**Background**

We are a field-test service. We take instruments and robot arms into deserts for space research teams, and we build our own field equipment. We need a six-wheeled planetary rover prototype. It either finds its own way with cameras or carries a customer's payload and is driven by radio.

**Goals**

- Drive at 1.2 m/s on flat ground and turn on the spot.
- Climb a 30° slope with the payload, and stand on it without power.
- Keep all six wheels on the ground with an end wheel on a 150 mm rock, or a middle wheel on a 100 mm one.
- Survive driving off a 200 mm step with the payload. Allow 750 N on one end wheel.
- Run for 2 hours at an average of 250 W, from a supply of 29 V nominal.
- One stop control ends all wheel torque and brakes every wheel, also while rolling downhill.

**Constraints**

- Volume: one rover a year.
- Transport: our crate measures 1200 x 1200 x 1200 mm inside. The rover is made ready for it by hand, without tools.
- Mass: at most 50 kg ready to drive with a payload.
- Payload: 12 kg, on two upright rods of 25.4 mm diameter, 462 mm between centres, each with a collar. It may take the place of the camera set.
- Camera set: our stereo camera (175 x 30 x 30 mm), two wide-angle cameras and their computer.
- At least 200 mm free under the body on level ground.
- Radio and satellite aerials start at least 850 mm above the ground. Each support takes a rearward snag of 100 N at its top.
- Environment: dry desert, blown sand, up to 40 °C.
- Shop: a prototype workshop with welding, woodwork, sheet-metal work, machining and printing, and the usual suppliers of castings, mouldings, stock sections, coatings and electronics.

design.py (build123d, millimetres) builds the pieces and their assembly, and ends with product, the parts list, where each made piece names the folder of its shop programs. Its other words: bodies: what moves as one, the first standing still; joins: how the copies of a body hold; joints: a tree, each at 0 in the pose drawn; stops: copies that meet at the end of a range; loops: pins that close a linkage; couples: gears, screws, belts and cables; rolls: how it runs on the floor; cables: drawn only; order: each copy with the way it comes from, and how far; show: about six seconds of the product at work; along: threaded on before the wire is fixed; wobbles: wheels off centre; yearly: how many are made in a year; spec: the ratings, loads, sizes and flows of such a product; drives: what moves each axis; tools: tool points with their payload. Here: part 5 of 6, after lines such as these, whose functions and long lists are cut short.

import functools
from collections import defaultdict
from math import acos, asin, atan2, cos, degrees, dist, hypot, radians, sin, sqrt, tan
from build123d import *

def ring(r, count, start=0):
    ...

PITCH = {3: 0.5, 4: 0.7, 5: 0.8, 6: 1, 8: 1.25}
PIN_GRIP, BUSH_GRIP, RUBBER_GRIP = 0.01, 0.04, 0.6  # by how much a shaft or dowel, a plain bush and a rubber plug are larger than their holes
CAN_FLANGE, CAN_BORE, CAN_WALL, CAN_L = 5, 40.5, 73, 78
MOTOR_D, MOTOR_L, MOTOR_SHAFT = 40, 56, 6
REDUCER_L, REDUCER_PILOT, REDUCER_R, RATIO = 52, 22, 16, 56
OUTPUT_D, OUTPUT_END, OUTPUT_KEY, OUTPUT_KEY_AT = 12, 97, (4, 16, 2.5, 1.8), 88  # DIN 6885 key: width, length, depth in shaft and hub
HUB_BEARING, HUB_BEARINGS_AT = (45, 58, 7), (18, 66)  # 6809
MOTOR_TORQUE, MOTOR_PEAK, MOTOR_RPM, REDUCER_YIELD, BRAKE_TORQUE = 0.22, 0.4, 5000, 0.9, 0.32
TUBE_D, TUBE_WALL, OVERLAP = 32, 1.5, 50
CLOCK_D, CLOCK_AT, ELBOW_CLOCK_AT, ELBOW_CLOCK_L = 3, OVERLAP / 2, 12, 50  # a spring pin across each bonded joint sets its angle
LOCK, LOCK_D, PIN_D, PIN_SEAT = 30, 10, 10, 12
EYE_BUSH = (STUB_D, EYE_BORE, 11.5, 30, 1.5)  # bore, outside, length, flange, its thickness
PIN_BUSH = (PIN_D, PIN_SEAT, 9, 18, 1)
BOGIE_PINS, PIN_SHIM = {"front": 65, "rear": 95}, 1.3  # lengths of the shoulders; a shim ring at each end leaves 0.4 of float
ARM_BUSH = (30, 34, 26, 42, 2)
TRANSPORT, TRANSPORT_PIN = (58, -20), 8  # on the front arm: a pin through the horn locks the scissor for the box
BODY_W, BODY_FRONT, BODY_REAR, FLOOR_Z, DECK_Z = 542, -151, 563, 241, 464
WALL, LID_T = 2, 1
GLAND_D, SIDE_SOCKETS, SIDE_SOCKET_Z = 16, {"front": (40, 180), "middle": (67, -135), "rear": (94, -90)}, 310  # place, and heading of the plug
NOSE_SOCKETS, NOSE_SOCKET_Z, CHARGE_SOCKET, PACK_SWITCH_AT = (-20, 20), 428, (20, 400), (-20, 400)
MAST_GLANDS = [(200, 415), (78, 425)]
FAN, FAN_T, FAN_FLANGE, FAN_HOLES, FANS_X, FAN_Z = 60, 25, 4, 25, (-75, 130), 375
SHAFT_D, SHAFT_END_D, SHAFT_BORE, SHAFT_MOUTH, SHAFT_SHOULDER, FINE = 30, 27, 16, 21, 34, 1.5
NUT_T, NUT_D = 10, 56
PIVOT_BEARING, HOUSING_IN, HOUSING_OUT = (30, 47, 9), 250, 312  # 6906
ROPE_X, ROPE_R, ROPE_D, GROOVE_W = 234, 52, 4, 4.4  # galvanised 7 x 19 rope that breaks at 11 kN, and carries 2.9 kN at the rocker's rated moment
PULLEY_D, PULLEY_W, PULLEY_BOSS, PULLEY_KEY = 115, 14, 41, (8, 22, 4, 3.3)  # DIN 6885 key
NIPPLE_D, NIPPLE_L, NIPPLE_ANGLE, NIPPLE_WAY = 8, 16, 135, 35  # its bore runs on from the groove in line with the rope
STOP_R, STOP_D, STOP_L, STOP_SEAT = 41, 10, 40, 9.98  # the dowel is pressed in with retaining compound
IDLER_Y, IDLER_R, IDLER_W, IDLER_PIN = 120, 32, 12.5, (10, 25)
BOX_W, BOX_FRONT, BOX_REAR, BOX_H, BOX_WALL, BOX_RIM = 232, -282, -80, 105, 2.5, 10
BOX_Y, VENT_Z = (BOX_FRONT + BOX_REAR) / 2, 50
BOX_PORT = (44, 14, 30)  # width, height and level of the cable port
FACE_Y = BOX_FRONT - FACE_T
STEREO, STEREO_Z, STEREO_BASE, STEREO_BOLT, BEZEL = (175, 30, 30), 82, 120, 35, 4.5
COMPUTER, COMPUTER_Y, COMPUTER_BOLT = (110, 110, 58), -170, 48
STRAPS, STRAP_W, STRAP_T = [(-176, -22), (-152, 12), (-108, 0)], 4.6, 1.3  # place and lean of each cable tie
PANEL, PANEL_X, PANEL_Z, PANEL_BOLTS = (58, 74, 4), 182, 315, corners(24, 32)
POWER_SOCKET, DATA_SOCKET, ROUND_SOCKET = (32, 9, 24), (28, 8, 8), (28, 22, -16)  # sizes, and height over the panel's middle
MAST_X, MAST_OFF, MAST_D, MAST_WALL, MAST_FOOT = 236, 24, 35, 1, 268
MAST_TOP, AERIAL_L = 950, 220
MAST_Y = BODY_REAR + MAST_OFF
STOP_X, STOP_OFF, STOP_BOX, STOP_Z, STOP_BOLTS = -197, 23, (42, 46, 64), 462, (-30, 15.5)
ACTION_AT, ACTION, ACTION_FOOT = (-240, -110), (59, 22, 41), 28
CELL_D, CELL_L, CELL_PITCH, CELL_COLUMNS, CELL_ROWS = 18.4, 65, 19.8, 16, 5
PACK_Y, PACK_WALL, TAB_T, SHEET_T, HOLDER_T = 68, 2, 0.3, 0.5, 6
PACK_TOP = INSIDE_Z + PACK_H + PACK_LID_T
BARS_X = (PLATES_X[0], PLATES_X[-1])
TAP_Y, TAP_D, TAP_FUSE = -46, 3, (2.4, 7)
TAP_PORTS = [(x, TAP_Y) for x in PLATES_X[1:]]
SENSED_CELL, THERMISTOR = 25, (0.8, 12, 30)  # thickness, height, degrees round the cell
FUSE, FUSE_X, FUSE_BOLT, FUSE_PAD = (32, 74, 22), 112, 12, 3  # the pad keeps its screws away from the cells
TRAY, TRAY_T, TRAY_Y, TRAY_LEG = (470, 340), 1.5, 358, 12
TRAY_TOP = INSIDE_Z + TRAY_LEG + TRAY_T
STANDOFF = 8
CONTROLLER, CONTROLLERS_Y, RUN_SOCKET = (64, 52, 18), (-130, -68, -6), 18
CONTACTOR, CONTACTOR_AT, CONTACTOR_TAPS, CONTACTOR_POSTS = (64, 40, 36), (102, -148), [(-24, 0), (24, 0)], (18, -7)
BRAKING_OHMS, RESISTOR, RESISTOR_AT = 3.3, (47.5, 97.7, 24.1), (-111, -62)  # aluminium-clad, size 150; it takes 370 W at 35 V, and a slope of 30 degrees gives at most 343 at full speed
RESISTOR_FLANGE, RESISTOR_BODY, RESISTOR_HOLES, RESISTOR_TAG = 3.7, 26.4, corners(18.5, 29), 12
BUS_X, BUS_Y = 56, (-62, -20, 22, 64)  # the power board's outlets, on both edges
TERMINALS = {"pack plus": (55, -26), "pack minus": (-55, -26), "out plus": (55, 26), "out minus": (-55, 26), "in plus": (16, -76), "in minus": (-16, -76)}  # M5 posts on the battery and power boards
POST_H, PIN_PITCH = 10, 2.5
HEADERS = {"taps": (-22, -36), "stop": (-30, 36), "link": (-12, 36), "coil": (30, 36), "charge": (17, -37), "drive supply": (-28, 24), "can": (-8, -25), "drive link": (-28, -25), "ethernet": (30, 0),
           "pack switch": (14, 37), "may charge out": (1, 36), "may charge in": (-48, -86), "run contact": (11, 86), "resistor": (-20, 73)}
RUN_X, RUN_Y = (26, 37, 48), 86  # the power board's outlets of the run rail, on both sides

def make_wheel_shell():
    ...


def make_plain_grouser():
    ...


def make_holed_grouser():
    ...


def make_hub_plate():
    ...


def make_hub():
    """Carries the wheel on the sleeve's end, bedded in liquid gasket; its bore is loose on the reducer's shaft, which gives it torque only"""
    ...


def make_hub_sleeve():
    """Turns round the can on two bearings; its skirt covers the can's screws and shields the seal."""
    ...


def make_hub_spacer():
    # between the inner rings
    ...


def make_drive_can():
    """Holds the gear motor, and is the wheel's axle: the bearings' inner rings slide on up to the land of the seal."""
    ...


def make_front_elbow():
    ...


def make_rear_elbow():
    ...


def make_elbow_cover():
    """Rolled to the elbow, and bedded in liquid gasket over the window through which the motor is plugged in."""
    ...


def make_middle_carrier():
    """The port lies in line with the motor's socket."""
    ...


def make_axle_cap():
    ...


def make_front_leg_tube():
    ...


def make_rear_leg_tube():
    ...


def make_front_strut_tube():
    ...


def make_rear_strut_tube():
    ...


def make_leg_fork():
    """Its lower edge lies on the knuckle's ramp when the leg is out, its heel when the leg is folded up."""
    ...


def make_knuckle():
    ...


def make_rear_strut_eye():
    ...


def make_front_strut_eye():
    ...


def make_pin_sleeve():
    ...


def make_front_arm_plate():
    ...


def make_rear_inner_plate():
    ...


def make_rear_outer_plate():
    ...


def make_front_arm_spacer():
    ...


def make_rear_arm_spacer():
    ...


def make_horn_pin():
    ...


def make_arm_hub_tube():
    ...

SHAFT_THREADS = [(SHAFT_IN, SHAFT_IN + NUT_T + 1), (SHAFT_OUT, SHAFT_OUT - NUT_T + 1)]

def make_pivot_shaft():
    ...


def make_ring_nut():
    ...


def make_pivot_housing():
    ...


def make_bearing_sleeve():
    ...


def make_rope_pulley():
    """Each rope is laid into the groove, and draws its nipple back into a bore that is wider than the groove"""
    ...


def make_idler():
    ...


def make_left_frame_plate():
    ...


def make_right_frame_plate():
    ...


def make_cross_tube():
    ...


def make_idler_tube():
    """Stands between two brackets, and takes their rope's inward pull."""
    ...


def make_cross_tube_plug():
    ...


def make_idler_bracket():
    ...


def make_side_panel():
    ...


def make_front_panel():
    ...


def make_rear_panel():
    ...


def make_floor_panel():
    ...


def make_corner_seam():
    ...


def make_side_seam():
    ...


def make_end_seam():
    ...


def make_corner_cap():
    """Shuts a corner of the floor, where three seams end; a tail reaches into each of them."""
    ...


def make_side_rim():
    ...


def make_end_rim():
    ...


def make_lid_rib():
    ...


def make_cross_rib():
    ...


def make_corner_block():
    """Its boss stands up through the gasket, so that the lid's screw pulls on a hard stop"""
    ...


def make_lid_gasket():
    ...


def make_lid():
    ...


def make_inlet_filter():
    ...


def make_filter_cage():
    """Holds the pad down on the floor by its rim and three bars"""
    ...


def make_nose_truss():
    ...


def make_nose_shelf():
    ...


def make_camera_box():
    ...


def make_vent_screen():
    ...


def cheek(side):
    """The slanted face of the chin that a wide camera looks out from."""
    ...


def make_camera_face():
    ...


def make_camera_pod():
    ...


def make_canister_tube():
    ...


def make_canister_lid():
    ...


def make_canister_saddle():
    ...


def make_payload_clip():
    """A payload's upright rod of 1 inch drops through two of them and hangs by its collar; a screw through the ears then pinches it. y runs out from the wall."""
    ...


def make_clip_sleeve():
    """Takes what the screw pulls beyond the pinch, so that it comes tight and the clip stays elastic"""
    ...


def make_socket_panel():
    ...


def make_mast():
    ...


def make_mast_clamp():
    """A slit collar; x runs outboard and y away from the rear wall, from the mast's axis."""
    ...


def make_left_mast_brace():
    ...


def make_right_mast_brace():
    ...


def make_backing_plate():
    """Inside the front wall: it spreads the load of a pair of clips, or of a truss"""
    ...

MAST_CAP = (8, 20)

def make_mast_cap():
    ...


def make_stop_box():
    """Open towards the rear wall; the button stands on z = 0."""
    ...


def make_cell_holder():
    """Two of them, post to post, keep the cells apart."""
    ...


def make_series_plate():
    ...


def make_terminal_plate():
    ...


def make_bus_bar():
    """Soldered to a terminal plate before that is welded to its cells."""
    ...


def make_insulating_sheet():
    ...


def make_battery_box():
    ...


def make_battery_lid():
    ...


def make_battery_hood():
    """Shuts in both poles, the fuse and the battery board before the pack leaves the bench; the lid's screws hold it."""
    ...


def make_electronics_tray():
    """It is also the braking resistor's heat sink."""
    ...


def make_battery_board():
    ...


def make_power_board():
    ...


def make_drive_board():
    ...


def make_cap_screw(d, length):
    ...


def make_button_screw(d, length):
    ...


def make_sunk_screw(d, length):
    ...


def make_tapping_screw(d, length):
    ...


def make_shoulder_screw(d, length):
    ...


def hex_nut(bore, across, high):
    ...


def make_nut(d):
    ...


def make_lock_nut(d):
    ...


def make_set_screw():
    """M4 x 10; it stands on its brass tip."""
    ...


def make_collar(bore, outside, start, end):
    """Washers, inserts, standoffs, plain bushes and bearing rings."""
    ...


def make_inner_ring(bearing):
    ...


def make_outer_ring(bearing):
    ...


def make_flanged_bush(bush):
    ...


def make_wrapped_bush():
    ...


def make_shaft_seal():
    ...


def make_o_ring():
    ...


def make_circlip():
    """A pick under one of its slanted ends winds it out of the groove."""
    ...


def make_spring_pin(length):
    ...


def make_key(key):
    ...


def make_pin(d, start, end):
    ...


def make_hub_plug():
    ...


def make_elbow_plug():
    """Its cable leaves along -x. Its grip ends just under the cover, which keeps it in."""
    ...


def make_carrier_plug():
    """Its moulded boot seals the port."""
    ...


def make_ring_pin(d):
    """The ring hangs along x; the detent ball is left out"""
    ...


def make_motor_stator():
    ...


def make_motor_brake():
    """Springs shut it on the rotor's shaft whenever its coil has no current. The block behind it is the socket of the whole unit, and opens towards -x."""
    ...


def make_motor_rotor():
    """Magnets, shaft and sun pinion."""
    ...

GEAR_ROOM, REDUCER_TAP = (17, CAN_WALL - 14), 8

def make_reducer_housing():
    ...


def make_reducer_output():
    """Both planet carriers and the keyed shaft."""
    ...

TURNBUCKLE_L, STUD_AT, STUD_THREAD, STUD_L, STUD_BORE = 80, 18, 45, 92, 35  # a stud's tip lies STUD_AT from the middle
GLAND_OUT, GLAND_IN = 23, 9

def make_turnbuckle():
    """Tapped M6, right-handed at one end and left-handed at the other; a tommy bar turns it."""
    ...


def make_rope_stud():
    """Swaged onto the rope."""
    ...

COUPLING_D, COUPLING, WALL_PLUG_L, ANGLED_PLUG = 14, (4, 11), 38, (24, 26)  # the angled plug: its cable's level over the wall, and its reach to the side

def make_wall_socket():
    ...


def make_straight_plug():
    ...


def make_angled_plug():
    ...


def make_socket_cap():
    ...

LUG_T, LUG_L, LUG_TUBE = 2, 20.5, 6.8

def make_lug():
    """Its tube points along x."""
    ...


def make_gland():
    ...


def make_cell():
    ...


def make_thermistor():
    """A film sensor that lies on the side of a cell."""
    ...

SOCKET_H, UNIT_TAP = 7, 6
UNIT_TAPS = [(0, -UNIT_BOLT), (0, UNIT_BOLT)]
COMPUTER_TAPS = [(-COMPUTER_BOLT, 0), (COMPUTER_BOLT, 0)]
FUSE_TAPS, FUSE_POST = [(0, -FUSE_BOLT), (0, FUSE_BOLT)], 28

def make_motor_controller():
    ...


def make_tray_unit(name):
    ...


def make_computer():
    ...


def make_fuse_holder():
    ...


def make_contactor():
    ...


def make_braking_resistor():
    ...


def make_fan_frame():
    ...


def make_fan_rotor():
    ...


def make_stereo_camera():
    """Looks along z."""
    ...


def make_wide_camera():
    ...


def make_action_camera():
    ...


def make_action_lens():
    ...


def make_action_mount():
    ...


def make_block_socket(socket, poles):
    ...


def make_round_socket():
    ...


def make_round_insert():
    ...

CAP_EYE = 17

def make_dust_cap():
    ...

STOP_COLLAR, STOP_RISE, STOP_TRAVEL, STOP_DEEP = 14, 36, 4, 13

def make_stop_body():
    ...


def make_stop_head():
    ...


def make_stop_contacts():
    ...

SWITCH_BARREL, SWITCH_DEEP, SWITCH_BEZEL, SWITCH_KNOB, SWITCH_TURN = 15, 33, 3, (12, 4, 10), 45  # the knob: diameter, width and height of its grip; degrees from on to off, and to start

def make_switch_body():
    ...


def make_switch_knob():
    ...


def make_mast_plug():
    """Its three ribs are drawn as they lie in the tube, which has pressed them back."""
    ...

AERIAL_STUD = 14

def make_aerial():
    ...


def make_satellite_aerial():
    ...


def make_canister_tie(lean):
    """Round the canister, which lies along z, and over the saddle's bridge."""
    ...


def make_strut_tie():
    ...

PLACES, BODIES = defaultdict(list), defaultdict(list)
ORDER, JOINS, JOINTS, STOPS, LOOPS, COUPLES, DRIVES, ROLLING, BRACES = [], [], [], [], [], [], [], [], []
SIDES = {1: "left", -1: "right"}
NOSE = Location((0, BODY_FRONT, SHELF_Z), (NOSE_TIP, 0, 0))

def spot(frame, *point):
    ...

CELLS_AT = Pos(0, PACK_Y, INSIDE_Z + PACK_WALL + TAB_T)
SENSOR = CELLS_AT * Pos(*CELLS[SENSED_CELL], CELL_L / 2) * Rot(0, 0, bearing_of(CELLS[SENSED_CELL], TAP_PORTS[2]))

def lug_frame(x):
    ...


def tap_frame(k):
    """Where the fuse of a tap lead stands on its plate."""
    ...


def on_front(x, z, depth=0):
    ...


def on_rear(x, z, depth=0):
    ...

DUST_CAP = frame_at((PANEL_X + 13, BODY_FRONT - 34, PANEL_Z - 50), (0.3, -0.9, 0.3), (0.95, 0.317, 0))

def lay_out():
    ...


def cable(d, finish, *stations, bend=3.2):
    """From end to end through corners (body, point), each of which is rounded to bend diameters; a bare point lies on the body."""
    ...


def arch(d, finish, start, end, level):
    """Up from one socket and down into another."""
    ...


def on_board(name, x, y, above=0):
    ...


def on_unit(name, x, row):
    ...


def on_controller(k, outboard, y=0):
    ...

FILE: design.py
def harness():
    red, black, grey, green, blue = "red plastic", "black rubber", "grey plastic", "#2f9a78 plastic", "blue plastic"
    battery = lambda name: on_board("Battery board", *HEADERS[name])
    post = lambda name: on_board("Power board" if name.startswith("in") else "Battery board", *TERMINALS[name], POST_H)  # ring lugs and their screws are left out
    drive = lambda name: on_board("Drive board", *HEADERS[name])
    power = lambda name: on_board("Power board", *HEADERS[name])
    rearward = lambda d, finish, start, level, end: cable(d, finish, start, (*start[:2], level), (end[0], 400, level), (end[0], 500, end[2]), end)
    outlet = lambda side, k: on_board("Power board", side * BUS_X, BUS_Y[k])
    pole = lambda k: spot(lug_frame(BARS_X[k]), LUG_L, 0, LUG_TUBE / 2)
    contactor = lambda s: (CONTACTOR_AT[0] + s * CONTACTOR_POSTS[0], TRAY_Y + CONTACTOR_AT[1] + CONTACTOR_POSTS[1], TRAY_TOP + CONTACTOR[2] + SOCKET_H)
    fuse = lambda s: (FUSE_X, PACK_Y + s * FUSE_POST, PACK_TOP + FUSE_PAD + FUSE[2] + SOCKET_H)
    nose = lambda *p: spot(NOSE, *p)
    computer = lambda x, y: nose(x, COMPUTER_Y + y, BOX_WALL + COMPUTER[2] + SOCKET_H)
    low, middle, high, under, across = 305, 325, 345, 372.5, 378  # levels of the looms; the last two leave the battery's hood and pass between the ropes
    charge = (CHARGE_SOCKET[0], BODY_REAR - GLAND_IN, CHARGE_SOCKET[1])
    out = [arch(7, red, pole(1), fuse(-1), across), arch(7, red, fuse(1), post("pack plus"), across), arch(7, black, pole(0), post("pack minus"), across),
           arch(7, red, post("out plus"), contactor(1), across), arch(7, red, contactor(-1), post("in plus"), across), arch(7, black, post("out minus"), post("in minus"), across),
           arch(3, black, battery("coil"), contactor(0), across), rearward(5, red, battery("charge"), across, charge),
           arch(3, grey, battery("link"), drive("drive link"), under), arch(5, red, outlet(-1, 3), on_unit("Converter", -15, -1), middle),
           arch(3, grey, battery("may charge out"), power("may charge in"), under), rearward(3, black, battery("pack switch"), under, spot(on_rear(*PACK_SWITCH_AT), 0, 0, -SWITCH_DEEP))]
    plug = power("resistor")
    for s, finish in ((-1, red), (1, black)):
        start, (x, y, z) = (plug[0] + s * PIN_PITCH, *plug[1:]), (RESISTOR_AT[0], TRAY_Y + RESISTOR_AT[1] - s * (RESISTOR[1] / 2 + RESISTOR_TAG - 3), TRAY_TOP + RESISTOR[2] / 2)
        out.append(arch(3.5, finish, start, (x, y, z), middle + 8))
    tap_pin = lambda k: on_board("Battery board", HEADERS["taps"][0] + (3.5 - k) * PIN_PITCH, HEADERS["taps"][1])
    for k in range(1, len(TAP_PORTS) + 1):
        out.append(arch(1.2, grey, spot(tap_frame(k), 0.7, 0, TAP_FUSE[1]), tap_pin(k), high + 1.5 * k))
    sensor, riser = spot(SENSOR, (CELL_D + THERMISTOR[0]) / 2, 0, THERMISTOR[1]), spot(CELLS_AT, TAP_PORTS[2][0] - 0.7, TAP_Y, CELL_L - HOLDER_T - 3)
    out.append(cable(1.2, black, sensor, riser, (*riser[:2], high), (*tap_pin(-0.5)[:2], high), tap_pin(-0.5)))
    out += [arch(5, red, outlet(1 if k < 3 else -1, k % 3), on_controller(k, -20), low) for k in range(6)]
    out += [arch(3, "yellow plastic", on_board("Power board", s * x, RUN_Y), on_controller(k + 3 * (s < 0), -20, s * RUN_SOCKET), low + 10) for s in SIDES for k, x in enumerate(RUN_X)]
    chain = [5, 4, 3, 0, 1, 2]
    out += [arch(3, blue, drive("can"), on_controller(5, 0, 10), low - 8)]
    out += [arch(3, blue, on_controller(a, 0, -10 if a > 2 else 10), on_controller(b, 0, 10 if b > 2 else -10), middle if (a, b) == (3, 0) else low - 8) for a, b in zip(chain, chain[1:])]
    twelve = lambda k: on_unit("Converter", 8 * k - 24, 1)
    out += [arch(3, red, twelve(k), end, low + 8 + 4 * (k % 2)) for k, end in ((0, drive("drive supply")), (1, on_unit("Satellite receiver", -10, 1)), (5, on_unit("Radio", -18, 1)), (6, on_unit("Ethernet switch", -18, 1)))]
    for k, x in zip((2, 4), FANS_X):
        for finish, aside in ((red, -1), (black, 1)):
            (x0, y0, z0), y = twelve(k), BODY_REAR - WALL - FAN_T / 2 + aside
            out.append(cable(1.6, finish, (x0, y0 + aside, z0), (x0, y0 + aside, middle), (x, y, middle), (x, y, FAN_Z - FAN / 2)))
    port = lambda k: on_unit("Ethernet switch", 14 * k - 21, -1)
    out += [arch(5, blue, port(k), end, level) for k, end, level in ((0, on_unit("Satellite receiver", 8, -1), middle + 8), (1, drive("ethernet"), high), (3, on_unit("Radio", 0, -1), middle))]
    for x, finish, start, inside in ((NOSE_SOCKETS[1], green, port(2), [nose(10, -101, BOX_PORT[2]), nose(88, -101, BOX_PORT[2]), nose(88, -135, 60), nose(76, -145, 110), nose(30, COMPUTER_Y + 5, 112), computer(20, 5)]),
                                     (NOSE_SOCKETS[0], black, twelve(3), [nose(-10, -100, BOX_PORT[2]), nose(-30, -100, 92), nose(-30, COMPUTER_Y + 5, 92), computer(-30, 5)])):
        out.append(cable(5, finish, start, (*start[:2], across + 12), (x, 20, across + 12), (x, -85, across + 12), (x, -112, NOSE_SOCKET_Z), (x, BODY_FRONT + GLAND_IN, NOSE_SOCKET_Z)))
        out.append(cable(5, finish, *((x, BODY_FRONT - WALL_PLUG_L - run, NOSE_SOCKET_Z) for run in (0, 8)), nose(x / 2, BOX_REAR + 10, BOX_PORT[2]), *inside))
    out.append(cable(4, black, nose(0, FACE_Y, STEREO_Z), nose(0, -250, STEREO_Z), nose(0, -230, 94), nose(0, COMPUTER_Y - 30, 94), computer(0, -30)))
    socket = (ACTION_AT[0] + ACTION[0] / 2, ACTION_AT[1], DECK_Z + ACTION_FOOT + 6)
    out.append(cable(3, black, socket, (socket[0] + 25, *socket[1:]), (socket[0] + 45, BODY_FRONT, DECK_Z + 12), nose(-90, -30, BOX_PORT[2] + 10), nose(-17, -55, BOX_PORT[2]), nose(-17, -94, BOX_PORT[2]),
                     nose(-70, -108, BOX_PORT[2]), nose(-70, -130, 86), nose(-18, COMPUTER_Y - 30, 86), computer(-18, -30)))
    for side in SIDES:
        at = NOSE * cheek(side).location
        out.append(cable(3, black, spot(at, 0, 0, 0), spot(at, 0, 0, -30), nose(side * 35, -240, 40), nose(side * 35, -240, 88), nose(side * 35, COMPUTER_Y - 30, 88), computer(side * 35, -30)))
    panel = lambda socket: (PANEL_X, BODY_FRONT + 14, PANEL_Z + socket[2])
    out += [cable(5, red, outlet(1, 3), (*outlet(1, 3)[:2], across + 12), (PANEL_X, 190, across + 12), (PANEL_X, -50, across + 12), (PANEL_X, -100, panel(POWER_SOCKET)[2]), panel(POWER_SOCKET))]
    for k, socket in enumerate((DATA_SOCKET, ROUND_SOCKET)):
        start = on_unit("Ethernet switch", 5 + 14 * k, 1)
        out.append(cable(5, blue, start, (*start[:2], across), (PANEL_X - 14 + 14 * k, 190, across), (PANEL_X - 14 + 14 * k, -10, across), (PANEL_X, -90, panel(socket)[2]), panel(socket)))
    button = lambda aside: (STOP_X + aside, BODY_REAR + STOP_OFF - 15, STOP_Z - 40)
    out += [rearward(4, "yellow plastic", battery("stop"), under, button(-2.5)), rearward(4.5, "yellow plastic", power("run contact"), under, button(2.5))]
    (near, near_z), (far, far_z) = MAST_GLANDS
    base, behind = MAST_TOP + MAST_CAP[0] + 12, BODY_REAR + GLAND_OUT
    radio, receiver = on_unit("Radio", 12, 1), on_unit("Satellite receiver", 10, 1)
    out.append(cable(4.5, black, radio, (*radio[:2], near_z), (near, BODY_REAR - 25, near_z), (near, behind + 30, near_z), (MAST_X + 22, behind + 30, near_z), (MAST_X + 38, behind + 28, 460), (MAST_X + 44, behind + 26, 520), (MAST_X + 39, behind + 26, 580), (MAST_X + 18, behind + 26, 660),
                     (MAST_X, behind + 40, base - 60), (MAST_X, behind + 40, base), (MAST_X, MAST_Y + 12, base)))
    out.append(cable(4.5, black, receiver, (*receiver[:2], far_z), (far, 500, far_z), (far, behind + 14, far_z), (far - 32, behind + 8, 500), (far - 56, behind + 8, 485), (far - 30, behind + 30, 425), (-MAST_X + 30, behind + 45, 415),
                     (-MAST_X + 2, behind + 40, 520), (-MAST_X, behind + 40, base), (-MAST_X, MAST_Y + 12, base)))
    out.append(cable(1.5, black, spot(on_front(PANEL_X, PANEL_Z + ROUND_SOCKET[2]), 15, -6, 8), (PANEL_X + 24, BODY_FRONT - 20, PANEL_Z - 30), spot(DUST_CAP, 0, CAP_EYE, 9), spot(DUST_CAP, 0, CAP_EYE, 1), spot(DUST_CAP, 0, CAP_EYE, -2)))
    return out


def copies(piece, shape):
    return [place * shape for place in PLACES[piece]]


lay_out()

if __name__ == "__main__":
    assembly = Compound(children=[
        *copies("Wheel shell", make_wheel_shell()),  # Wheel shell
        *copies("Holed grouser", make_holed_grouser()),  # Holed grouser
        *copies("Plain grouser", make_plain_grouser()),  # Plain grouser
        *copies("Hub plate", make_hub_plate()),  # Hub plate
        *copies("Hub", make_hub()),  # Hub
        *copies("Hub sleeve", make_hub_sleeve()),  # Hub sleeve
        *copies("Hub spacer", make_hub_spacer()),  # Hub spacer
        *copies("Drive can", make_drive_can()),  # Drive can
        *copies("Front elbow", make_front_elbow()),  # Front elbow
        *copies("Rear elbow", make_rear_elbow()),  # Rear elbow
        *copies("Elbow cover", make_elbow_cover()),  # Elbow cover
        *copies("Middle carrier", make_middle_carrier()),  # Middle carrier
        *copies("Axle cap", make_axle_cap()),  # Axle cap
        *copies("Front leg tube", make_front_leg_tube()),  # Front leg tube
        *copies("Rear leg tube", make_rear_leg_tube()),  # Rear leg tube
        *copies("Front strut tube", make_front_strut_tube()),  # Front strut tube
        *copies("Rear strut tube", make_rear_strut_tube()),  # Rear strut tube
        *copies("Leg fork", make_leg_fork()),  # Leg fork
        *copies("Knuckle", make_knuckle()),  # Knuckle
        *copies("Front strut eye", make_front_strut_eye()),  # Front strut eye
        *copies("Rear strut eye", make_rear_strut_eye()),  # Rear strut eye
        *copies("Pin sleeve", make_pin_sleeve()),  # Pin sleeve
        *copies("Front arm plate", make_front_arm_plate()),  # Front arm plate
        *copies("Rear inner plate", make_rear_inner_plate()),  # Rear inner plate
        *copies("Rear outer plate", make_rear_outer_plate()),  # Rear outer plate
        *copies("Front arm spacer", make_front_arm_spacer()),  # Front arm spacer
        *copies("Rear arm spacer", make_rear_arm_spacer()),  # Rear arm spacer
        *copies("Horn pin", make_horn_pin()),  # Horn pin
        *copies("Arm hub tube", make_arm_hub_tube()),  # Arm hub tube
        *copies("Pivot shaft", make_pivot_shaft()),  # Pivot shaft
        *copies("Ring nut", make_ring_nut()),  # Ring nut
        *copies("Pivot housing", make_pivot_housing()),  # Pivot housing
        *copies("Bearing sleeve", make_bearing_sleeve()),  # Bearing sleeve
        *copies("Rope pulley", make_rope_pulley()),  # Rope pulley
        *copies("Idler", make_idler()),  # Idler
        *copies("Left frame plate", make_left_frame_plate()),  # Left frame plate
        *copies("Right frame plate", make_right_frame_plate()),  # Right frame plate
        *copies("Cross tube", make_cross_tube()),  # Cross tube
        *copies("Idler tube", make_idler_tube()),  # Idler tube
        *copies("Cross tube plug", make_cross_tube_plug()),  # Cross tube plug
        *copies("Idler bracket", make_idler_bracket()),  # Idler bracket
        *copies("Side panel", make_side_panel()),  # Side panel
        *copies("Front panel", make_front_panel()),  # Front panel
        *copies("Rear panel", make_rear_panel()),  # Rear panel
        *copies("Floor panel", make_floor_panel()),  # Floor panel
        *copies("Corner seam", make_corner_seam()),  # Corner seam
        *copies("Side seam", make_side_seam()),  # Side seam
        *copies("End seam", make_end_seam()),  # End seam
        *copies("Side rim", make_side_rim()),  # Side rim
        *copies("End rim", make_end_rim()),  # End rim
        *copies("Lid rib", make_lid_rib()),  # Lid rib
        *copies("Cross rib", make_cross_rib()),  # Cross rib
        *copies("Corner block", make_corner_block()),  # Corner block
        *copies("Corner cap", make_corner_cap()),  # Corner cap
        *copies("Filter cage", make_filter_cage()),  # Filter cage

        *copies("Backing plate", make_backing_plate()),  # Backing plate
        *copies("Lid gasket", make_lid_gasket()),  # Lid gasket
        *copies("Lid", make_lid()),  # Lid
        *copies("Inlet filter", make_inlet_filter()),  # Inlet filter
        *copies("Nose truss", make_nose_truss()),  # Nose truss
        *copies("Nose shelf", make_nose_shelf()),  # Nose shelf
        *copies("Camera box", make_camera_box()),  # Camera box
        *copies("Vent screen", make_vent_screen()),  # Vent screen
        *copies("Camera face", make_camera_face()),  # Camera face
        *copies("Camera pod", make_camera_pod()),  # Camera pod
        *copies("Canister tube", make_canister_tube()),  # Canister tube
        *copies("Canister lid", make_canister_lid()),  # Canister lid
        *copies("Canister saddle", make_canister_saddle()),  # Canister saddle
        *copies("Payload clip", make_payload_clip()),  # Payload clip
        *copies("Clip sleeve", make_clip_sleeve()),  # Clip sleeve
        *copies("Socket panel", make_socket_panel()),  # Socket panel
        *copies("Mast", make_mast()),  # Mast
        *copies("Mast clamp", make_mast_clamp()),  # Mast clamp
        *copies("Left mast brace", make_left_mast_brace()),  # Left mast brace
        *copies("Right mast brace", make_right_mast_brace()),  # Right mast brace
        *copies("Mast cap", make_mast_cap()),  # Mast cap
        *copies("Stop box", make_stop_box()),  # Stop box
        *copies("Cell holder", make_cell_holder()),  # Cell holder
        *copies("Series plate", make_series_plate()),  # Series plate
        *copies("Terminal plate", make_terminal_plate()),  # Terminal plate
        *copies("Bus bar", make_bus_bar()),  # Bus bar
        *copies("Insulating sheet", make_insulating_sheet()),  # Insulating sheet
        *copies("Battery box", make_battery_box()),  # Battery box
        *copies("Battery lid", make_battery_lid()),  # Battery lid
        *copies("Battery hood", make_battery_hood()),  # Battery hood
        *copies("Electronics tray", make_electronics_tray()),  # Electronics tray
        *copies("Battery board", make_battery_board()),  # Battery board
        *copies("Power board", make_power_board()),  # Power board
        *copies("Drive board", make_drive_board()),  # Drive board
        *copies("Motor stator", make_motor_stator()),  # Motor stator
        *copies("Motor rotor", make_motor_rotor()),  # Motor rotor
        *copies("Motor brake", make_motor_brake()),  # Motor brake
        *copies("Reducer housing", make_reducer_housing()),  # Reducer housing
        *copies("Reducer output", make_reducer_output()),  # Reducer output
        *copies("Output key", make_key(OUTPUT_KEY)),  # Output key
        *copies("Hub bearing inner ring", make_inner_ring(HUB_BEARING)),  # Hub bearing inner ring
        *copies("Hub bearing outer ring", make_outer_ring(HUB_BEARING)),  # Hub bearing outer ring
        *copies("Hub seal", make_shaft_seal()),  # Hub seal
        *copies("Hub circlip", make_circlip()),  # Hub circlip
        *copies("Elbow plug", make_elbow_plug()),  # Elbow plug
        *copies("Carrier plug", make_carrier_plug()),  # Carrier plug
        *copies("Tube pin", make_spring_pin(TUBE_D)),  # Tube pin
        *copies("Elbow pin", make_spring_pin(ELBOW_CLOCK_L)),  # Elbow pin
        *copies("Set screw", make_set_screw()),  # Set screw
        *copies("Thermistor", make_thermistor()),  # Thermistor
        *copies("Hub plug", make_hub_plug()),  # Hub plug
        *copies("Can O-ring", make_o_ring()),  # Can O-ring
        *copies("Pivot bearing inner ring", make_inner_ring(PIVOT_BEARING)),  # Pivot bearing inner ring
        *copies("Pivot bearing outer ring", make_outer_ring(PIVOT_BEARING)),  # Pivot bearing outer ring
        *copies("Arm bush", make_flanged_bush(ARM_BUSH)),  # Arm bush
        *copies("Eye bush", make_flanged_bush(EYE_BUSH)),  # Eye bush
        *copies("Fork bush", make_flanged_bush(PIN_BUSH)),  # Fork bush
        *copies("Knuckle bush", make_wrapped_bush()),  # Knuckle bush
        *copies("Idler bush", make_wrapped_bush()),  # Idler bush
        *copies("Front bogie pin", make_shoulder_screw(PIN_D, BOGIE_PINS["front"])),  # Front bogie pin
        *copies("Rear bogie pin", make_shoulder_screw(PIN_D, BOGIE_PINS["rear"])),  # Rear bogie pin
        *copies("Idler pin", make_shoulder_screw(*IDLER_PIN)),  # Idler pin
        *copies("Ring pin", make_ring_pin(LOCK_D)),  # Ring pin
        *copies("Transport pin", make_ring_pin(TRANSPORT_PIN)),  # Transport pin
        *copies("Pulley key", make_key(PULLEY_KEY)),  # Pulley key
        *copies("Stop dowel", make_pin(STOP_D + PIN_GRIP, 0, STOP_L)),  # Stop dowel
        *copies("Rope nipple", make_collar(ROPE_D, NIPPLE_D, 0, NIPPLE_L)),  # Rope nipple
        *copies("Turnbuckle", make_turnbuckle()),  # Turnbuckle
        *copies("Rope stud", make_rope_stud()),  # Rope stud
        *copies("Turnbuckle nut", hex_nut(6, 10, 3)),  # Turnbuckle nut
        *copies("Cable gland", make_gland()),  # Cable gland
        *copies("Gland nut", hex_nut(GLAND_D, 22, 5)),  # Gland nut
        *copies("Motor socket", make_wall_socket()),  # Motor socket
        *copies("Nose power socket", make_wall_socket()),  # Nose power socket
        *copies("Nose data socket", make_wall_socket()),  # Nose data socket
        *copies("Charge socket", make_wall_socket()),  # Charge socket
        *copies("Wall socket nut", hex_nut(GLAND_D, 19, 3)),  # Wall socket nut
        *copies("Motor lead plug", make_angled_plug()),  # Motor lead plug
        *copies("Nose power plug", make_straight_plug()),  # Nose power plug
        *copies("Nose data plug", make_straight_plug()),  # Nose data plug
        *copies("Charge cap", make_socket_cap()),  # Charge cap
        *copies("Cell", make_cell()),  # Cell
        *copies("Fuse holder", make_fuse_holder()),  # Fuse holder
        *copies("Tap fuse", make_pin(TAP_FUSE[0], 0, TAP_FUSE[1])),  # Tap fuse
        *copies("Lug", make_lug()),  # Lug
        *copies("Contactor", make_contactor()),  # Contactor
        *copies("Braking resistor", make_braking_resistor()),  # Braking resistor
        *copies("Motor controller", make_motor_controller()),  # Motor controller
        *copies("Satellite receiver", make_tray_unit("Satellite receiver")),  # Satellite receiver
        *copies("Converter", make_tray_unit("Converter")),  # Converter
        *copies("Ethernet switch", make_tray_unit("Ethernet switch")),  # Ethernet switch
        *copies("Radio", make_tray_unit("Radio")),  # Radio
        *copies("Computer", make_computer()),  # Computer
        *copies("Fan frame", make_fan_frame()),  # Fan frame
        *copies("Fan rotor", make_fan_rotor()),  # Fan rotor
        *copies("Stereo camera", make_stereo_camera()),  # Stereo camera
        *copies("Wide camera", make_wide_camera()),  # Wide camera
        *copies("Action camera", make_action_camera()),  # Action camera
        *copies("Action lens", make_action_lens()),  # Action lens
        *copies("Action mount", make_action_mount()),  # Action mount
        *copies("Power socket", make_block_socket(POWER_SOCKET, 4)),  # Power socket
        *copies("Data socket", make_block_socket(DATA_SOCKET, 2)),  # Data socket
        *copies("Round socket", make_round_socket()),  # Round socket
        *copies("Round socket insert", make_round_insert()),  # Round socket insert
        *copies("Round socket nut", hex_nut(ROUND_SOCKET[1], 26, 4)),  # Round socket nut
        *copies("Dust cap", make_dust_cap()),  # Dust cap
        *copies("Stop button body", make_stop_body()),  # Stop button body
        *copies("Stop button head", make_stop_head()),  # Stop button head
        *copies("Stop button nut", make_collar(22, 29, 0, 6)),  # Stop button nut
        *copies("Stop button contacts", make_stop_contacts()),  # Stop button contacts
        *copies("Pack switch body", make_switch_body()),  # Pack switch body
        *copies("Pack switch knob", make_switch_knob()),  # Pack switch knob
        *copies("Pack switch nut", hex_nut(GLAND_D, 19, 3)),  # Pack switch nut
        *copies("Mast plug", make_mast_plug()),  # Mast plug
        *copies("Radio aerial", make_aerial()),  # Radio aerial
        *copies("Satellite aerial", make_satellite_aerial()),  # Satellite aerial
        *copies("Front canister tie", make_canister_tie(STRAPS[0][1])),  # Front canister tie
        *copies("Middle canister tie", make_canister_tie(STRAPS[1][1])),  # Middle canister tie
        *copies("Rear canister tie", make_canister_tie(STRAPS[2][1])),  # Rear canister tie
        *copies("Strut tie", make_strut_tie()),  # Strut tie
        *copies("Tray leg", hex_nut(4, 7, TRAY_LEG)),  # Tray leg
        *copies("Board standoff", make_collar(3, 4.2, 0, STANDOFF)),  # Board standoff
        *copies("Insert M3", make_collar(3, 4, -5, 0)),  # Insert M3
        *copies("Insert M4", make_collar(4, 5, -6, 0)),  # Insert M4
        *copies("Pin shim", make_collar(PIN_D + 0.05, 16, 0, PIN_SHIM)),  # Pin shim
        *copies("Washer M8", make_collar(8.4, 16, 0, 1.6)),  # Washer M8
        *copies("Washer M6", make_collar(6.4, 12, 0, 1.6)),  # Washer M6
        *copies("Washer M5", make_collar(5.3, 10, 0, 1)),  # Washer M5
        *copies("Lock nut M4", make_lock_nut(4)),  # Lock nut M4
        *copies("Lock nut M5", make_lock_nut(5)),  # Lock nut M5
        *copies("Lock nut M8", make_lock_nut(8)),  # Lock nut M8
        *copies("Nut M3", make_nut(3)),  # Nut M3
        *copies("Nut M4", make_nut(4)),  # Nut M4
        *copies("Nut M5", make_nut(5)),  # Nut M5
        *copies("Button screw M3x5", make_button_screw(3, 5)),  # Button screw M3x5
        *copies("Button screw M3x6", make_button_screw(3, 6)),  # Button screw M3x6
        *copies("Button screw M3x8", make_button_screw(3, 8)),  # Button screw M3x8
        *copies("Button screw M3x10", make_button_screw(3, 10)),  # Button screw M3x10
        *copies("Button screw M4x6", make_button_screw(4, 6)),  # Button screw M4x6
        *copies("Button screw M4x8", make_button_screw(4, 8)),  # Button screw M4x8
        *copies("Button screw M4x12", make_button_screw(4, 12)),  # Button screw M4x12
        *copies("Button screw M4x14", make_button_screw(4, 14)),  # Button screw M4x14
        *copies("Button screw M4x16", make_button_screw(4, 16)),  # Button screw M4x16
        *copies("Button screw M4x20", make_button_screw(4, 20)),  # Button screw M4x20
        *copies("Button screw M5x10", make_button_screw(5, 10)),  # Button screw M5x10
        *copies("Button screw M5x40", make_button_screw(5, 40)),  # Button screw M5x40
        *copies("Button screw M6x12", make_button_screw(6, 12)),  # Button screw M6x12
        *copies("Button screw M6x16", make_button_screw(6, 16)),  # Button screw M6x16
        *copies("Button screw M6x20", make_button_screw(6, 20)),  # Button screw M6x20
        *copies("Cap screw M3x12", make_cap_screw(3, 12)),  # Cap screw M3x12
        *copies("Cap screw M4x12", make_cap_screw(4, 12)),  # Cap screw M4x12
        *copies("Cap screw M4x16", make_cap_screw(4, 16)),  # Cap screw M4x16
        *copies("Cap screw M4x20", make_cap_screw(4, 20)),  # Cap screw M4x20
        *copies("Cap screw M4x25", make_cap_screw(4, 25)),  # Cap screw M4x25
        *copies("Cap screw M4x30", make_cap_screw(4, 30)),  # Cap screw M4x30
        *copies("Cap screw M5x14", make_cap_screw(5, 14)),  # Cap screw M5x14
        *copies("Sunk screw M4x8", make_sunk_screw(4, 8)),  # Sunk screw M4x8
        *copies("Sunk screw M4x12", make_sunk_screw(4, 12)),  # Sunk screw M4x12
        *copies("Sunk screw M6x20", make_sunk_screw(6, 20)),  # Sunk screw M6x20
        *copies("Sunk screw M6x40", make_sunk_screw(6, 40)),  # Sunk screw M6x40
        *copies("Tapping screw 2.9x19", make_tapping_screw(2.9, 19)),  # Tapping screw 2.9x19
        *copies("Tapping screw 3.5x13", make_tapping_screw(3.5, 13)),  # Tapping screw 3.5x13
    ])


def made(material, finish, **more):
    return {"material": material, "finish": finish, **more}


def bought(name, finish, material, grams, **more):
    return {"bought": name, "finish": finish, "material": material, "grams": grams, **more}


def thread(d, pitch, start, end, male=False):
    return {"male": male, "d": d, "pitch": pitch, "from": list(start), "to": list(end)}


def tapped(d, points, start, end):
    return [thread(d, PITCH[d], (*p, start), (*p, end)) for p in points]


ALU, STRONG, SHEET, NYLON, LAMINATE = "aluminium 6061-T6", "aluminium 7075-T6", "aluminium 5052-H32", "PA12", "carbon fibre laminate"
BRIGHT, DARK, CARBON, BLACK, PANELS = "aluminium", "black anodised", "#2b2e31 paint", "#1f2022 plastic", "#363a34 paint"
GEAR_MOTOR = f"brushless planetary gear motor {MOTOR_D} mm, 24 V 115 W, reducer {RATIO}:1, Hall sensors, spring-applied brake {BRAKE_TORQUE} N m"
HUB_BALLS, RIGGING_SCREW = "ball bearing 6809-2RS 45 x 58 x 7", "turnbuckle M6, closed body, with swage studs for 4 mm wire rope and lock nuts, 12 kN"
WRAPPED_BUSH = "plain bush 10 x 12 x 12, steel-backed PTFE"
SOCKET_THREADS = [thread(GLAND_D, FINE, (0, 0, 0), (0, 0, -GLAND_IN), True), thread(COUPLING_D, 1, (0, 0, COUPLING[0]), (0, 0, COUPLING[1]), True)]
PLUG_THREADS = [thread(COUPLING_D, 1, (0, 0, COUPLING[0]), (0, 0, COUPLING[1]))]
PIVOT_BALLS = "ball bearing 6906-2RS 30 x 47 x 9"
STOP_BUTTON = "emergency stop button 22 mm, 40 mm head, yellow collar, twist release, 3 NC with positive opening, DC-13 1 A at 60 V DC"
PACK_SWITCH = "selector switch 16 mm, off, on and sprung start, sealed, 1 A 36 V DC, with nut"
ROUND_CONNECTOR, ACTION_CAMERA = "circular payload socket M22, 4 poles, with nut", "action camera with cell and adhesive mount"
FAN_UNIT, GLAND_UNIT = "axial fan 60 x 60 x 25, 12 V 1.8 W, 38 m3/h", "cable gland M16 x 1.5, cable 4.5 to 10 mm, nylon, with locknut"
PIECES = {
    "Wheel shell": made(NYLON, "#5d6150 plastic", inside="#141514 plastic"),
    "Holed grouser": made(NYLON, "#a08863 plastic"),
    "Plain grouser": made(NYLON, "#a08863 plastic"),
    "Hub plate": made(ALU, DARK),
    "Hub": made(STRONG, DARK),
    "Hub sleeve": made(ALU, DARK),
    "Hub spacer": made(ALU, BRIGHT),
    "Drive can": made(ALU, DARK),
    "Front elbow": made(ALU, BRIGHT),
    "Rear elbow": made(ALU, BRIGHT),
    "Elbow cover": made(SHEET, BRIGHT),
    "Middle carrier": made(STRONG, BRIGHT),
    "Axle cap": made(ALU, BRIGHT),
    "Front leg tube": made(STRONG, CARBON),
    "Rear leg tube": made(STRONG, CARBON),
    "Front strut tube": made(STRONG, CARBON),
    "Rear strut tube": made(STRONG, CARBON),
    "Leg fork": made(STRONG, BRIGHT),
    "Knuckle": made(STRONG, BRIGHT),
    "Front strut eye": made(STRONG, BRIGHT),
    "Rear strut eye": made(STRONG, BRIGHT),
    "Pin sleeve": made(ALU, BRIGHT),
    "Front arm plate": made(ALU, BRIGHT),
    "Rear inner plate": made(ALU, BRIGHT),
    "Rear outer plate": made(ALU, BRIGHT),
    "Front arm spacer": made(ALU, BRIGHT),
    "Rear arm spacer": made(ALU, BRIGHT),
    "Horn pin": made(ALU, BRIGHT),
    "Arm hub tube": made(ALU, BRIGHT),
    "Pivot shaft": made(STRONG, BRIGHT, threads=[thread(SHAFT_END_D, FINE, (0, 0, a), (0, 0, b), True) for a, b in SHAFT_THREADS]),
    "Ring nut": made(ALU, BRIGHT, threads=[thread(SHAFT_END_D, FINE, (0, 0, 0), (0, 0, NUT_T))]),
    "Pivot housing": made(ALU, DARK),
    "Bearing sleeve": made(ALU, BRIGHT),
    "Rope pulley": made(STRONG, BRIGHT),
    "Idler": made(STRONG, "dark grey anodised"),
    "Left frame plate": made(STRONG, BRIGHT),
    "Right frame plate": made(STRONG, BRIGHT),
    "Cross tube": made(ALU, BRIGHT),
    "Idler tube": made(ALU, BRIGHT),
    "Cross tube plug": made(ALU, BRIGHT),
    "Idler bracket": made(STRONG, BRIGHT),
    "Side panel": made(LAMINATE, "#363a34 plastic"),
    "Front panel": made(LAMINATE, "#44483d plastic"),
    "Rear panel": made(LAMINATE, "#363a34 plastic"),
    "Floor panel": made(LAMINATE, "#363a34 plastic"),
    "Corner seam": made(SHEET, PANELS),
    "Side seam": made(SHEET, PANELS),
    "End seam": made(SHEET, PANELS),
    "Side rim": made("aluminium 6063-T6", BRIGHT),
    "End rim": made("aluminium 6063-T6", BRIGHT),
    "Lid rib": made("aluminium 6063-T6", BRIGHT),
    "Cross rib": made("aluminium 6063-T6", BRIGHT),
    "Corner block": made(NYLON, BLACK),
    "Corner cap": made(NYLON, "#363a34 plastic"),
    "Filter cage": made(NYLON, BLACK),
    "Backing plate": made(SHEET, BRIGHT),
    "Lid gasket": made("foam", "black foam"),
    "Lid": made(LAMINATE, "#9a9ba6 paint"),
    "Inlet filter": made("foam", "dark grey foam"),
    "Nose truss": made(ALU, BRIGHT),
    "Nose shelf": made(ALU, BRIGHT),
    "Camera box": made(NYLON, BLACK),
    "Vent screen": made("felt", "#5c1f26 felt"),
    "Camera face": made(NYLON, BLACK),
    "Camera pod": made(NYLON, "#e5341c plastic"),
    "Canister tube": made(ALU, "#5b4a35 paint"),
    "Canister lid": made(ALU, "#94795a paint"),
    "Canister saddle": made(NYLON, BLACK),
    "Payload clip": made(STRONG, BRIGHT),
    "Clip sleeve": made(ALU, BRIGHT),
    "Socket panel": made(NYLON, BLACK),
    "Mast": made(ALU, CARBON),
    "Mast clamp": made(NYLON, BLACK),
    "Left mast brace": made(NYLON, BLACK),
    "Right mast brace": made(NYLON, BLACK),
    "Mast cap": made(ALU, BRIGHT),
    "Stop box": made(NYLON, BLACK),
    "Cell holder": made(NYLON, "grey plastic"),
    "Series plate": made("steel DC01", "nickel"),
    "Terminal plate": made("steel DC01", "nickel"),
    "Bus bar": made("copper", "copper"),
    "Insulating sheet": made("PET", "white plastic"),
    "Battery box": made(NYLON, BLACK),
    "Battery lid": made(NYLON, BLACK),
    "Battery hood": made(NYLON, BLACK),
    "Electronics tray": made(SHEET, BRIGHT),
    "Battery board": made("FR4", "green"),
    "Power board": made("FR4", "green"),
    "Drive board": made("FR4", "green"),
    "Motor stator": bought(GEAR_MOTOR, "black anodised aluminium", "steel", 280),
    "Motor rotor": bought(GEAR_MOTOR, "steel", "steel", 110),
    "Motor brake": bought(GEAR_MOTOR, "steel", "steel", 85),
    "Reducer housing": bought(GEAR_MOTOR, "steel", "steel", 210, threads=tapped(4, ring(REDUCER_R, 4), CAN_WALL, CAN_WALL - REDUCER_TAP)),
    "Reducer output": bought(GEAR_MOTOR, "steel", "steel", 190),
    "Output key": bought("parallel key DIN6885 A 4 x 4 x 16, steel C45", "bright steel", "steel C45", 1.9),
    "Hub bearing inner ring": bought(HUB_BALLS, "steel", "bearing steel 100Cr6", 14),
    "Hub bearing outer ring": bought(HUB_BALLS, "steel", "bearing steel 100Cr6", 26),
    "Hub seal": bought("rotary shaft seal 48 x 58 x 7, type A, nbr", "black rubber", "rubber", 11),
    "Hub circlip": bought("snap ring for shafts SW 45 x 1.5, 2.3 wide, without lugs, groove 43.8 x 1.6", "blackened spring steel", "spring steel", 3.8),
    "Elbow plug": bought("motor plug, angled, keyed, push-in, 3 x 15 A and 7 signal poles", "black plastic", "pa6", 7),
    "Carrier plug": bought("motor plug, straight, keyed, push-in, 3 x 15 A and 7 signal poles, with sealing boot", "black rubber", "rubber", 8),
    "Tube pin": bought("slotted spring pin ISO 8752 3 x 32, heavy duty, 6.32 kN, stainless", "stainless steel", "stainless spring steel 301", 1.1),
    "Elbow pin": bought("slotted spring pin ISO 8752 3 x 50, heavy duty, 6.32 kN, stainless", "stainless steel", "stainless spring steel 301", 1.7),
    "Set screw": bought("set screw with brass tip M4 x 10, socket 2", "blackened steel", "steel", 0.7, threads=[thread(4, PITCH[4], (0, 0, 0.9), (0, 0, 10), True)]),
    "Thermistor": bought("film thermistor NTC 10k, with leads", "#b9772c plastic", "PET", 0.2),
    "Hub plug": bought("rubber blanking plug for a 12 mm hole", "black rubber", "rubber", 1),
    "Can O-ring": {"bought": "ORING 45x1.5"},
    "Pivot bearing inner ring": bought(PIVOT_BALLS, "steel", "bearing steel 100Cr6", 15),
    "Pivot bearing outer ring": bought(PIVOT_BALLS, "steel", "bearing steel 100Cr6", 33),
    "Arm bush": bought("flanged plain bush 30 x 34 x 26, flange 42, plastic", "dark grey plastic", "filled pa6 with solid lubricant", 9),
    "Eye bush": bought("flanged plain bush 20 x 23 x 11.5, flange 30, plastic", "dark grey plastic", "filled pa6 with solid lubricant", 2.3),
    "Fork bush": bought("flanged plain bush 10 x 12 x 9, flange 18, steel-backed PTFE", "steel", "steel", 3.3),
    "Knuckle bush": bought(WRAPPED_BUSH, "steel", "steel", 3),
    "Idler bush": bought(WRAPPED_BUSH, "steel", "steel", 3),
    "Front bogie pin": bought("shoulder screw 10 x 65, M8, 12.9, nickel-plated", "nickel", "alloy steel 12.9", 54, threads=[thread(8, PITCH[8], (0, 0, 0), (0, 0, -13), True)]),
    "Rear bogie pin": bought("shoulder screw 10 x 95, M8, 12.9, nickel-plated", "nickel", "alloy steel 12.9", 73, threads=[thread(8, PITCH[8], (0, 0, 0), (0, 0, -13), True)]),
    "Idler pin": bought("shoulder screw 10 x 25, M8, ISO 7379, 12.9", "blackened steel", "alloy steel 12.9", 30, threads=[thread(8, PITCH[8], (0, 0, 0), (0, 0, -13), True)]),
    "Ring pin": bought("ring pin 10 x 40 with detent ball, hardened stainless 17-4PH, 94 kN in double shear, for 23 kN across", "stainless steel", "hardened stainless steel 17-4PH", 39),
    "Transport pin": bought("ring pin 8 x 40 with detent ball, stainless, for 7.5 kN across", "stainless steel", "stainless steel 304", 24),
    "Pulley key": bought("parallel key DIN6885 A 8 x 7 x 22, steel C45", "bright steel", "steel C45", 8.9),
    "Stop dowel": bought("hardened dowel pin 10 m6 x 40, steel, ISO 8734", "ground steel", "hardened steel, 60 HRC", 24.7),
    "Rope nipple": bought("swaged end stop 8 x 16 for 4 mm wire rope", "stainless steel", "stainless steel 304", 5),
    "Turnbuckle": bought(RIGGING_SCREW, "stainless steel", "stainless steel 316", 34, threads=[thread(6, PITCH[6], (0, 0, s * 3), (0, 0, s * TURNBUCKLE_L / 2)) for s in (-1, 1)]),
    "Rope stud": bought(RIGGING_SCREW, "stainless steel", "stainless steel 316", 22, threads=[thread(6, PITCH[6], (0, 0, STUD_THREAD), (0, 0, 0), True)]),
    "Turnbuckle nut": bought(RIGGING_SCREW, "stainless steel", "stainless steel 316", 1.4, threads=tapped(6, [(0, 0)], 0, 3)),
    "Cable gland": bought(GLAND_UNIT, "black plastic", "pa6", 6.4, threads=[thread(GLAND_D, FINE, (0, 0, 0), (0, 0, -GLAND_IN), True)]),
    "Gland nut": bought(GLAND_UNIT, "black plastic", "pa6", 1.3, threads=[thread(GLAND_D, FINE, (0, 0, 0), (0, 0, 5))]),
    "Motor socket": bought("sealed panel socket M16, keyed, 3 x 15 A and 7 signal poles", "black plastic", "pa6", 7, threads=SOCKET_THREADS),
    "Nose power socket": bought("sealed panel socket M16, keyed, 2 poles, 10 A", "black plastic", "pa6", 6, threads=SOCKET_THREADS),
    "Nose data socket": bought("sealed panel socket M16, keyed, 8 poles, for Ethernet", "black plastic", "pa6", 6, threads=SOCKET_THREADS),
    "Charge socket": bought("sealed panel socket M16, keyed, 3 poles, 10 A", "black plastic", "pa6", 6, threads=SOCKET_THREADS),
    "Wall socket nut": bought("locknut M16 x 1.5, nylon", "black plastic", "pa6", 0.5, threads=[thread(GLAND_D, FINE, (0, 0, 0), (0, 0, 3))]),
    "Motor lead plug": bought("sealed cable plug, angled, keyed, field-wireable, 3 x 15 A and 7 signal poles", "black plastic", "pa6", 13, threads=PLUG_THREADS),
    "Nose power plug": bought("sealed cable plug, keyed, 2 poles, 10 A", "black plastic", "pa6", 10, threads=PLUG_THREADS),
    "Nose data plug": bought("sealed cable plug, keyed, 8 poles, for Ethernet", "black plastic", "pa6", 10, threads=PLUG_THREADS),
    "Charge cap": bought("screw cap for a panel socket", "black plastic", "pa6", 2, threads=PLUG_THREADS),
    "Cell": bought("lithium-ion cell 18 x 65, 3.6 V 2.6 Ah 20 A, in a steel can", "green plastic", "steel DC01", 45),
    "Fuse holder": bought("bolt-down fuse 100 A 58 V in its holder", "black plastic", "pa6", 70, threads=tapped(4, FUSE_TAPS, 0, UNIT_TAP)),
    "Tap fuse": bought("axial fuse 2.4 x 7, 0.5 A 125 V, sleeved", "#7fa05a plastic", "pa6", 0.3),
    "Lug": bought("bare ring terminal 10 mm2, M5", "tin", "copper", 4),
    "Contactor": bought("DC contactor 100 A 60 V, normally open, coil 18 to 36 V 6 W", "black plastic", "pa6", 190, threads=tapped(3, CONTACTOR_TAPS, 0, UNIT_TAP)),
    "Braking resistor": bought(f"braking resistor {BRAKING_OHMS} ohm 150 W, aluminium-clad, with thermal cut-out", "gold anodised", "aluminium", 175),
    "Motor controller": bought("brushless motor controller 12 to 60 V 30 A, CAN, Hall inputs, 24 V brake output, separate supply input for gate drivers and brake (safe torque off), in a case", "#30507a paint", "aluminium", 95, threads=tapped(3, UNIT_TAPS, 0, UNIT_TAP)),
    "Satellite receiver": bought("satellite receiver with heading sensor, 12 V 2 W", "grey paint", "aluminium", 70, threads=tapped(3, UNIT_TAPS, 0, UNIT_TAP)),
    "Converter": bought("DC converter 18 to 75 V in, 12 V 10 A out", "aluminium", "aluminium", 240, threads=tapped(3, UNIT_TAPS, 0, UNIT_TAP)),
    "Ethernet switch": bought("Ethernet switch, 8 ports, 12 V 4 W", "dark grey paint", "steel", 170, threads=tapped(3, UNIT_TAPS, 0, UNIT_TAP)),
    "Radio": bought("Ethernet radio 900 MHz, 12 V 7 W", "white plastic", "aluminium", 140, threads=tapped(3, UNIT_TAPS, 0, UNIT_TAP)),
    "Computer": bought("embedded graphics computer 12 V 30 W, with heat sink and fan", "dark grey paint", "aluminium", 650, threads=tapped(4, COMPUTER_TAPS, 0, UNIT_TAP)),
    "Fan frame": bought(FAN_UNIT, "black plastic", "pbt, glass-filled", 38),
    "Fan rotor": bought(FAN_UNIT, "dark grey plastic", "pbt, glass-filled", 26),
    "Stereo camera": bought("stereo camera 175 mm, baseline 120, USB 5 V 2 W", "#121314 plastic", "aluminium", 170, threads=tapped(3, [(-STEREO_BOLT, 0), (STEREO_BOLT, 0)], 0, UNIT_TAP)),
    "Wide camera": bought("fisheye camera module 28 x 28, USB 5 V 1 W", "#14171f plastic", "abs", 25),
    "Action camera": bought(ACTION_CAMERA, "#b4b8b6 plastic", "pc", 75),
    "Action lens": bought(ACTION_CAMERA, "black plastic", "pc", 9),
    "Action mount": bought(ACTION_CAMERA, "black plastic", "pc", 22),
    "Power socket": bought("power connector block, 4 poles, 45 A", "#b3302c plastic", "pc", 16),
    "Data socket": bought("data connector block, 2 ways", "#46626b plastic", "pc", 8),
    "Round socket": bought(ROUND_CONNECTOR, "#34352f plastic", "pa6", 26, threads=[thread(ROUND_SOCKET[1], 1, (0, 0, PANEL[2]), (0, 0, -14), True)]),
    "Round socket insert": bought(ROUND_CONNECTOR, "#e03a26 plastic", "pa6", 4),
    "Round socket nut": bought(ROUND_CONNECTOR, "black plastic", "pa6", 2, threads=[thread(ROUND_SOCKET[1], 1, (0, 0, 0), (0, 0, 4))]),
    "Dust cap": bought("dust cap on a cord, for a 22 mm socket", "#85714f plastic", "pa6", 3),
    "Stop button body": bought(STOP_BUTTON, "#f0c060 plastic", "pa6", 14, threads=[thread(22, FINE, (0, 0, 0), (0, 0, -STOP_DEEP), True)]),
    "Stop button head": bought(STOP_BUTTON, "#c8281e plastic", "pa6", 14),
    "Stop button nut": bought(STOP_BUTTON, "grey plastic", "pa6", 4, threads=[thread(22, FINE, (0, 0, 0), (0, 0, 6))]),
    "Stop button contacts": bought(STOP_BUTTON, "grey plastic", "pa6", 33),
    "Pack switch body": bought(PACK_SWITCH, "black plastic", "pa6", 10, threads=[thread(GLAND_D, 1, (0, 0, 0), (0, 0, -SWITCH_BARREL), True)]),
    "Pack switch knob": bought(PACK_SWITCH, "black plastic", "pa6", 1.3),
    "Pack switch nut": bought(PACK_SWITCH, "black plastic", "pa6", 0.5, threads=[thread(GLAND_D, 1, (0, 0, 0), (0, 0, 3))]),
    "Mast plug": bought("ribbed plug for round tube 35 x 1", "black plastic", "LDPE", 5),
    "Radio aerial": bought("omnidirectional aerial 900 MHz, M8 stud", "black plastic", "abs", 90, threads=[thread(8, PITCH[8], (0, 0, 0), (0, 0, -AERIAL_STUD), True)]),
    "Satellite aerial": bought("satellite aerial, M8 stud", "white plastic", "abs", 120, threads=[thread(8, PITCH[8], (0, 0, 0), (0, 0, -AERIAL_STUD), True)]),
    "Front canister tie": bought("nylon cable tie 4.6 x 300", "black plastic", "pa6", 2, flexible=True),
    "Middle canister tie": bought("nylon cable tie 4.6 x 300", "black plastic", "pa6", 2, flexible=True),
    "Rear canister tie": bought("nylon cable tie 4.6 x 300", "black plastic", "pa6", 2, flexible=True),
    "Strut tie": bought("nylon cable tie 3.6 x 150", "grey plastic", "pa6", 1, flexible=True),
    "Tray leg": bought("hexagon standoff M4 x 12, tapped through, aluminium", "aluminium", "aluminium", 1, threads=tapped(4, [(0, 0)], 0, TRAY_LEG)),
    "Board standoff": {"bought": "STANDOFF M3x8"},
    "Insert M3": {"bought": "INSERT M3x5"},
    "Insert M4": {"bought": "INSERT M4x6"},
    "Pin shim": bought("shim ring DIN 988 10 x 16 x 1.3, stainless", "stainless steel", "stainless steel 304", 1.2),
    "Washer M8": {"bought": "ISO7089 M8"},
    "Washer M6": {"bought": "ISO7089 M6"},
    "Washer M5": {"bought": "ISO7089 M5"},
    "Lock nut M4": {"bought": "ISO10511 M4"},
    "Lock nut M5": {"bought": "ISO7040 M5"},
    "Lock nut M8": {"bought": "ISO7040 M8"},
    "Nut M3": {"bought": "ISO4032 M3"},
    "Nut M4": {"bought": "ISO4032 M4"},
    "Nut M5": {"bought": "ISO4032 M5"},
    "Button screw M3x5": {"bought": "ISO7380 M3x5"},
    "Button screw M3x6": {"bought": "ISO7380 M3x6"},
    "Button screw M3x8": {"bought": "ISO7380 M3x8"},
    "Button screw M3x10": {"bought": "ISO7380 M3x10"},
    "Button screw M4x6": {"bought": "ISO7380 M4x6"},
    "Button screw M4x8": {"bought": "ISO7380 M4x8"},
    "Button screw M4x12": {"bought": "ISO7380 M4x12"},
    "Button screw M4x14": {"bought": "ISO7380 M4x14"},
    "Button screw M4x16": {"bought": "ISO7380 M4x16"},
    "Button screw M4x20": {"bought": "ISO7380 M4x20"},
    "Button screw M5x10": {"bought": "ISO7380 M5x10"},
    "Button screw M5x40": {"bought": "ISO7380 M5x40"},
    "Button screw M6x12": {"bought": "ISO7380 M6x12"},
    "Button screw M6x16": {"bought": "ISO7380 M6x16"},
    "Button screw M6x20": {"bought": "ISO7380 M6x20"},
    "Cap screw M3x12": {"bought": "ISO4762 M3x12"},
    "Cap screw M4x12": {"bought": "ISO4762 M4x12"},
    "Cap screw M4x16": {"bought": "ISO4762 M4x16"},
    "Cap screw M4x20": {"bought": "ISO4762 M4x20"},
    "Cap screw M4x25": {"bought": "ISO4762 M4x25"},
    "Cap screw M4x30": {"bought": "ISO4762 M4x30"},
    "Cap screw M5x14": {"bought": "ISO4762 M5x14"},
    "Sunk screw M4x8": {"bought": "ISO10642 M4x8"},
    "Sunk screw M4x12": {"bought": "ISO10642 M4x12"},
    "Sunk screw M6x20": {"bought": "ISO10642 M6x20"},
    "Sunk screw M6x40": {"bought": "ISO10642 M6x40"},
    "Tapping screw 2.9x19": {"bought": "TAPPING 2.9x19"},
    "Tapping screw 3.5x13": {"bought": "TAPPING 3.5x13"},
}
for piece_name, entry in PIECES.items():
    if "bought" not in entry:
        entry["folder"] = piece_name.lower().replace(" ", "_")

PAYLOAD = 12  # kg

product = {
    "name": "Six-wheeled planetary rover prototype",
    "yearly": 1,
    "pieces": PIECES,
    "bodies": dict(BODIES),
    "joins": JOINS,  # every screw that goes into metal and has no lock nut is set with medium threadlocker
    "joints": sorted(JOINTS, key=lambda j: next((k for k, word in enumerate(("rocker", "scissor", "bogie", "fold")) if j["name"].endswith(word)), 4)),
    "stops": STOPS,
    "loops": LOOPS,
    "couples": COUPLES,
    "drives": DRIVES,
    # The nose module, with its computer, serves autonomous driving only, and unplugs at the wall. With a payload in its place, the rover is driven by radio through the drive board, on the payload's cameras.
    "tools": [{"on": "Payload clip-2", "at": spot(NOSE, 0, BOX_Y, 0), "payload_kg": PAYLOAD}],
    # The wheels are concentric, but each rises and falls by 5 from one grouser to the next
    "rolls": {"along": [0, -1, 0], "wheels": ROLLING, "wobbles": True},
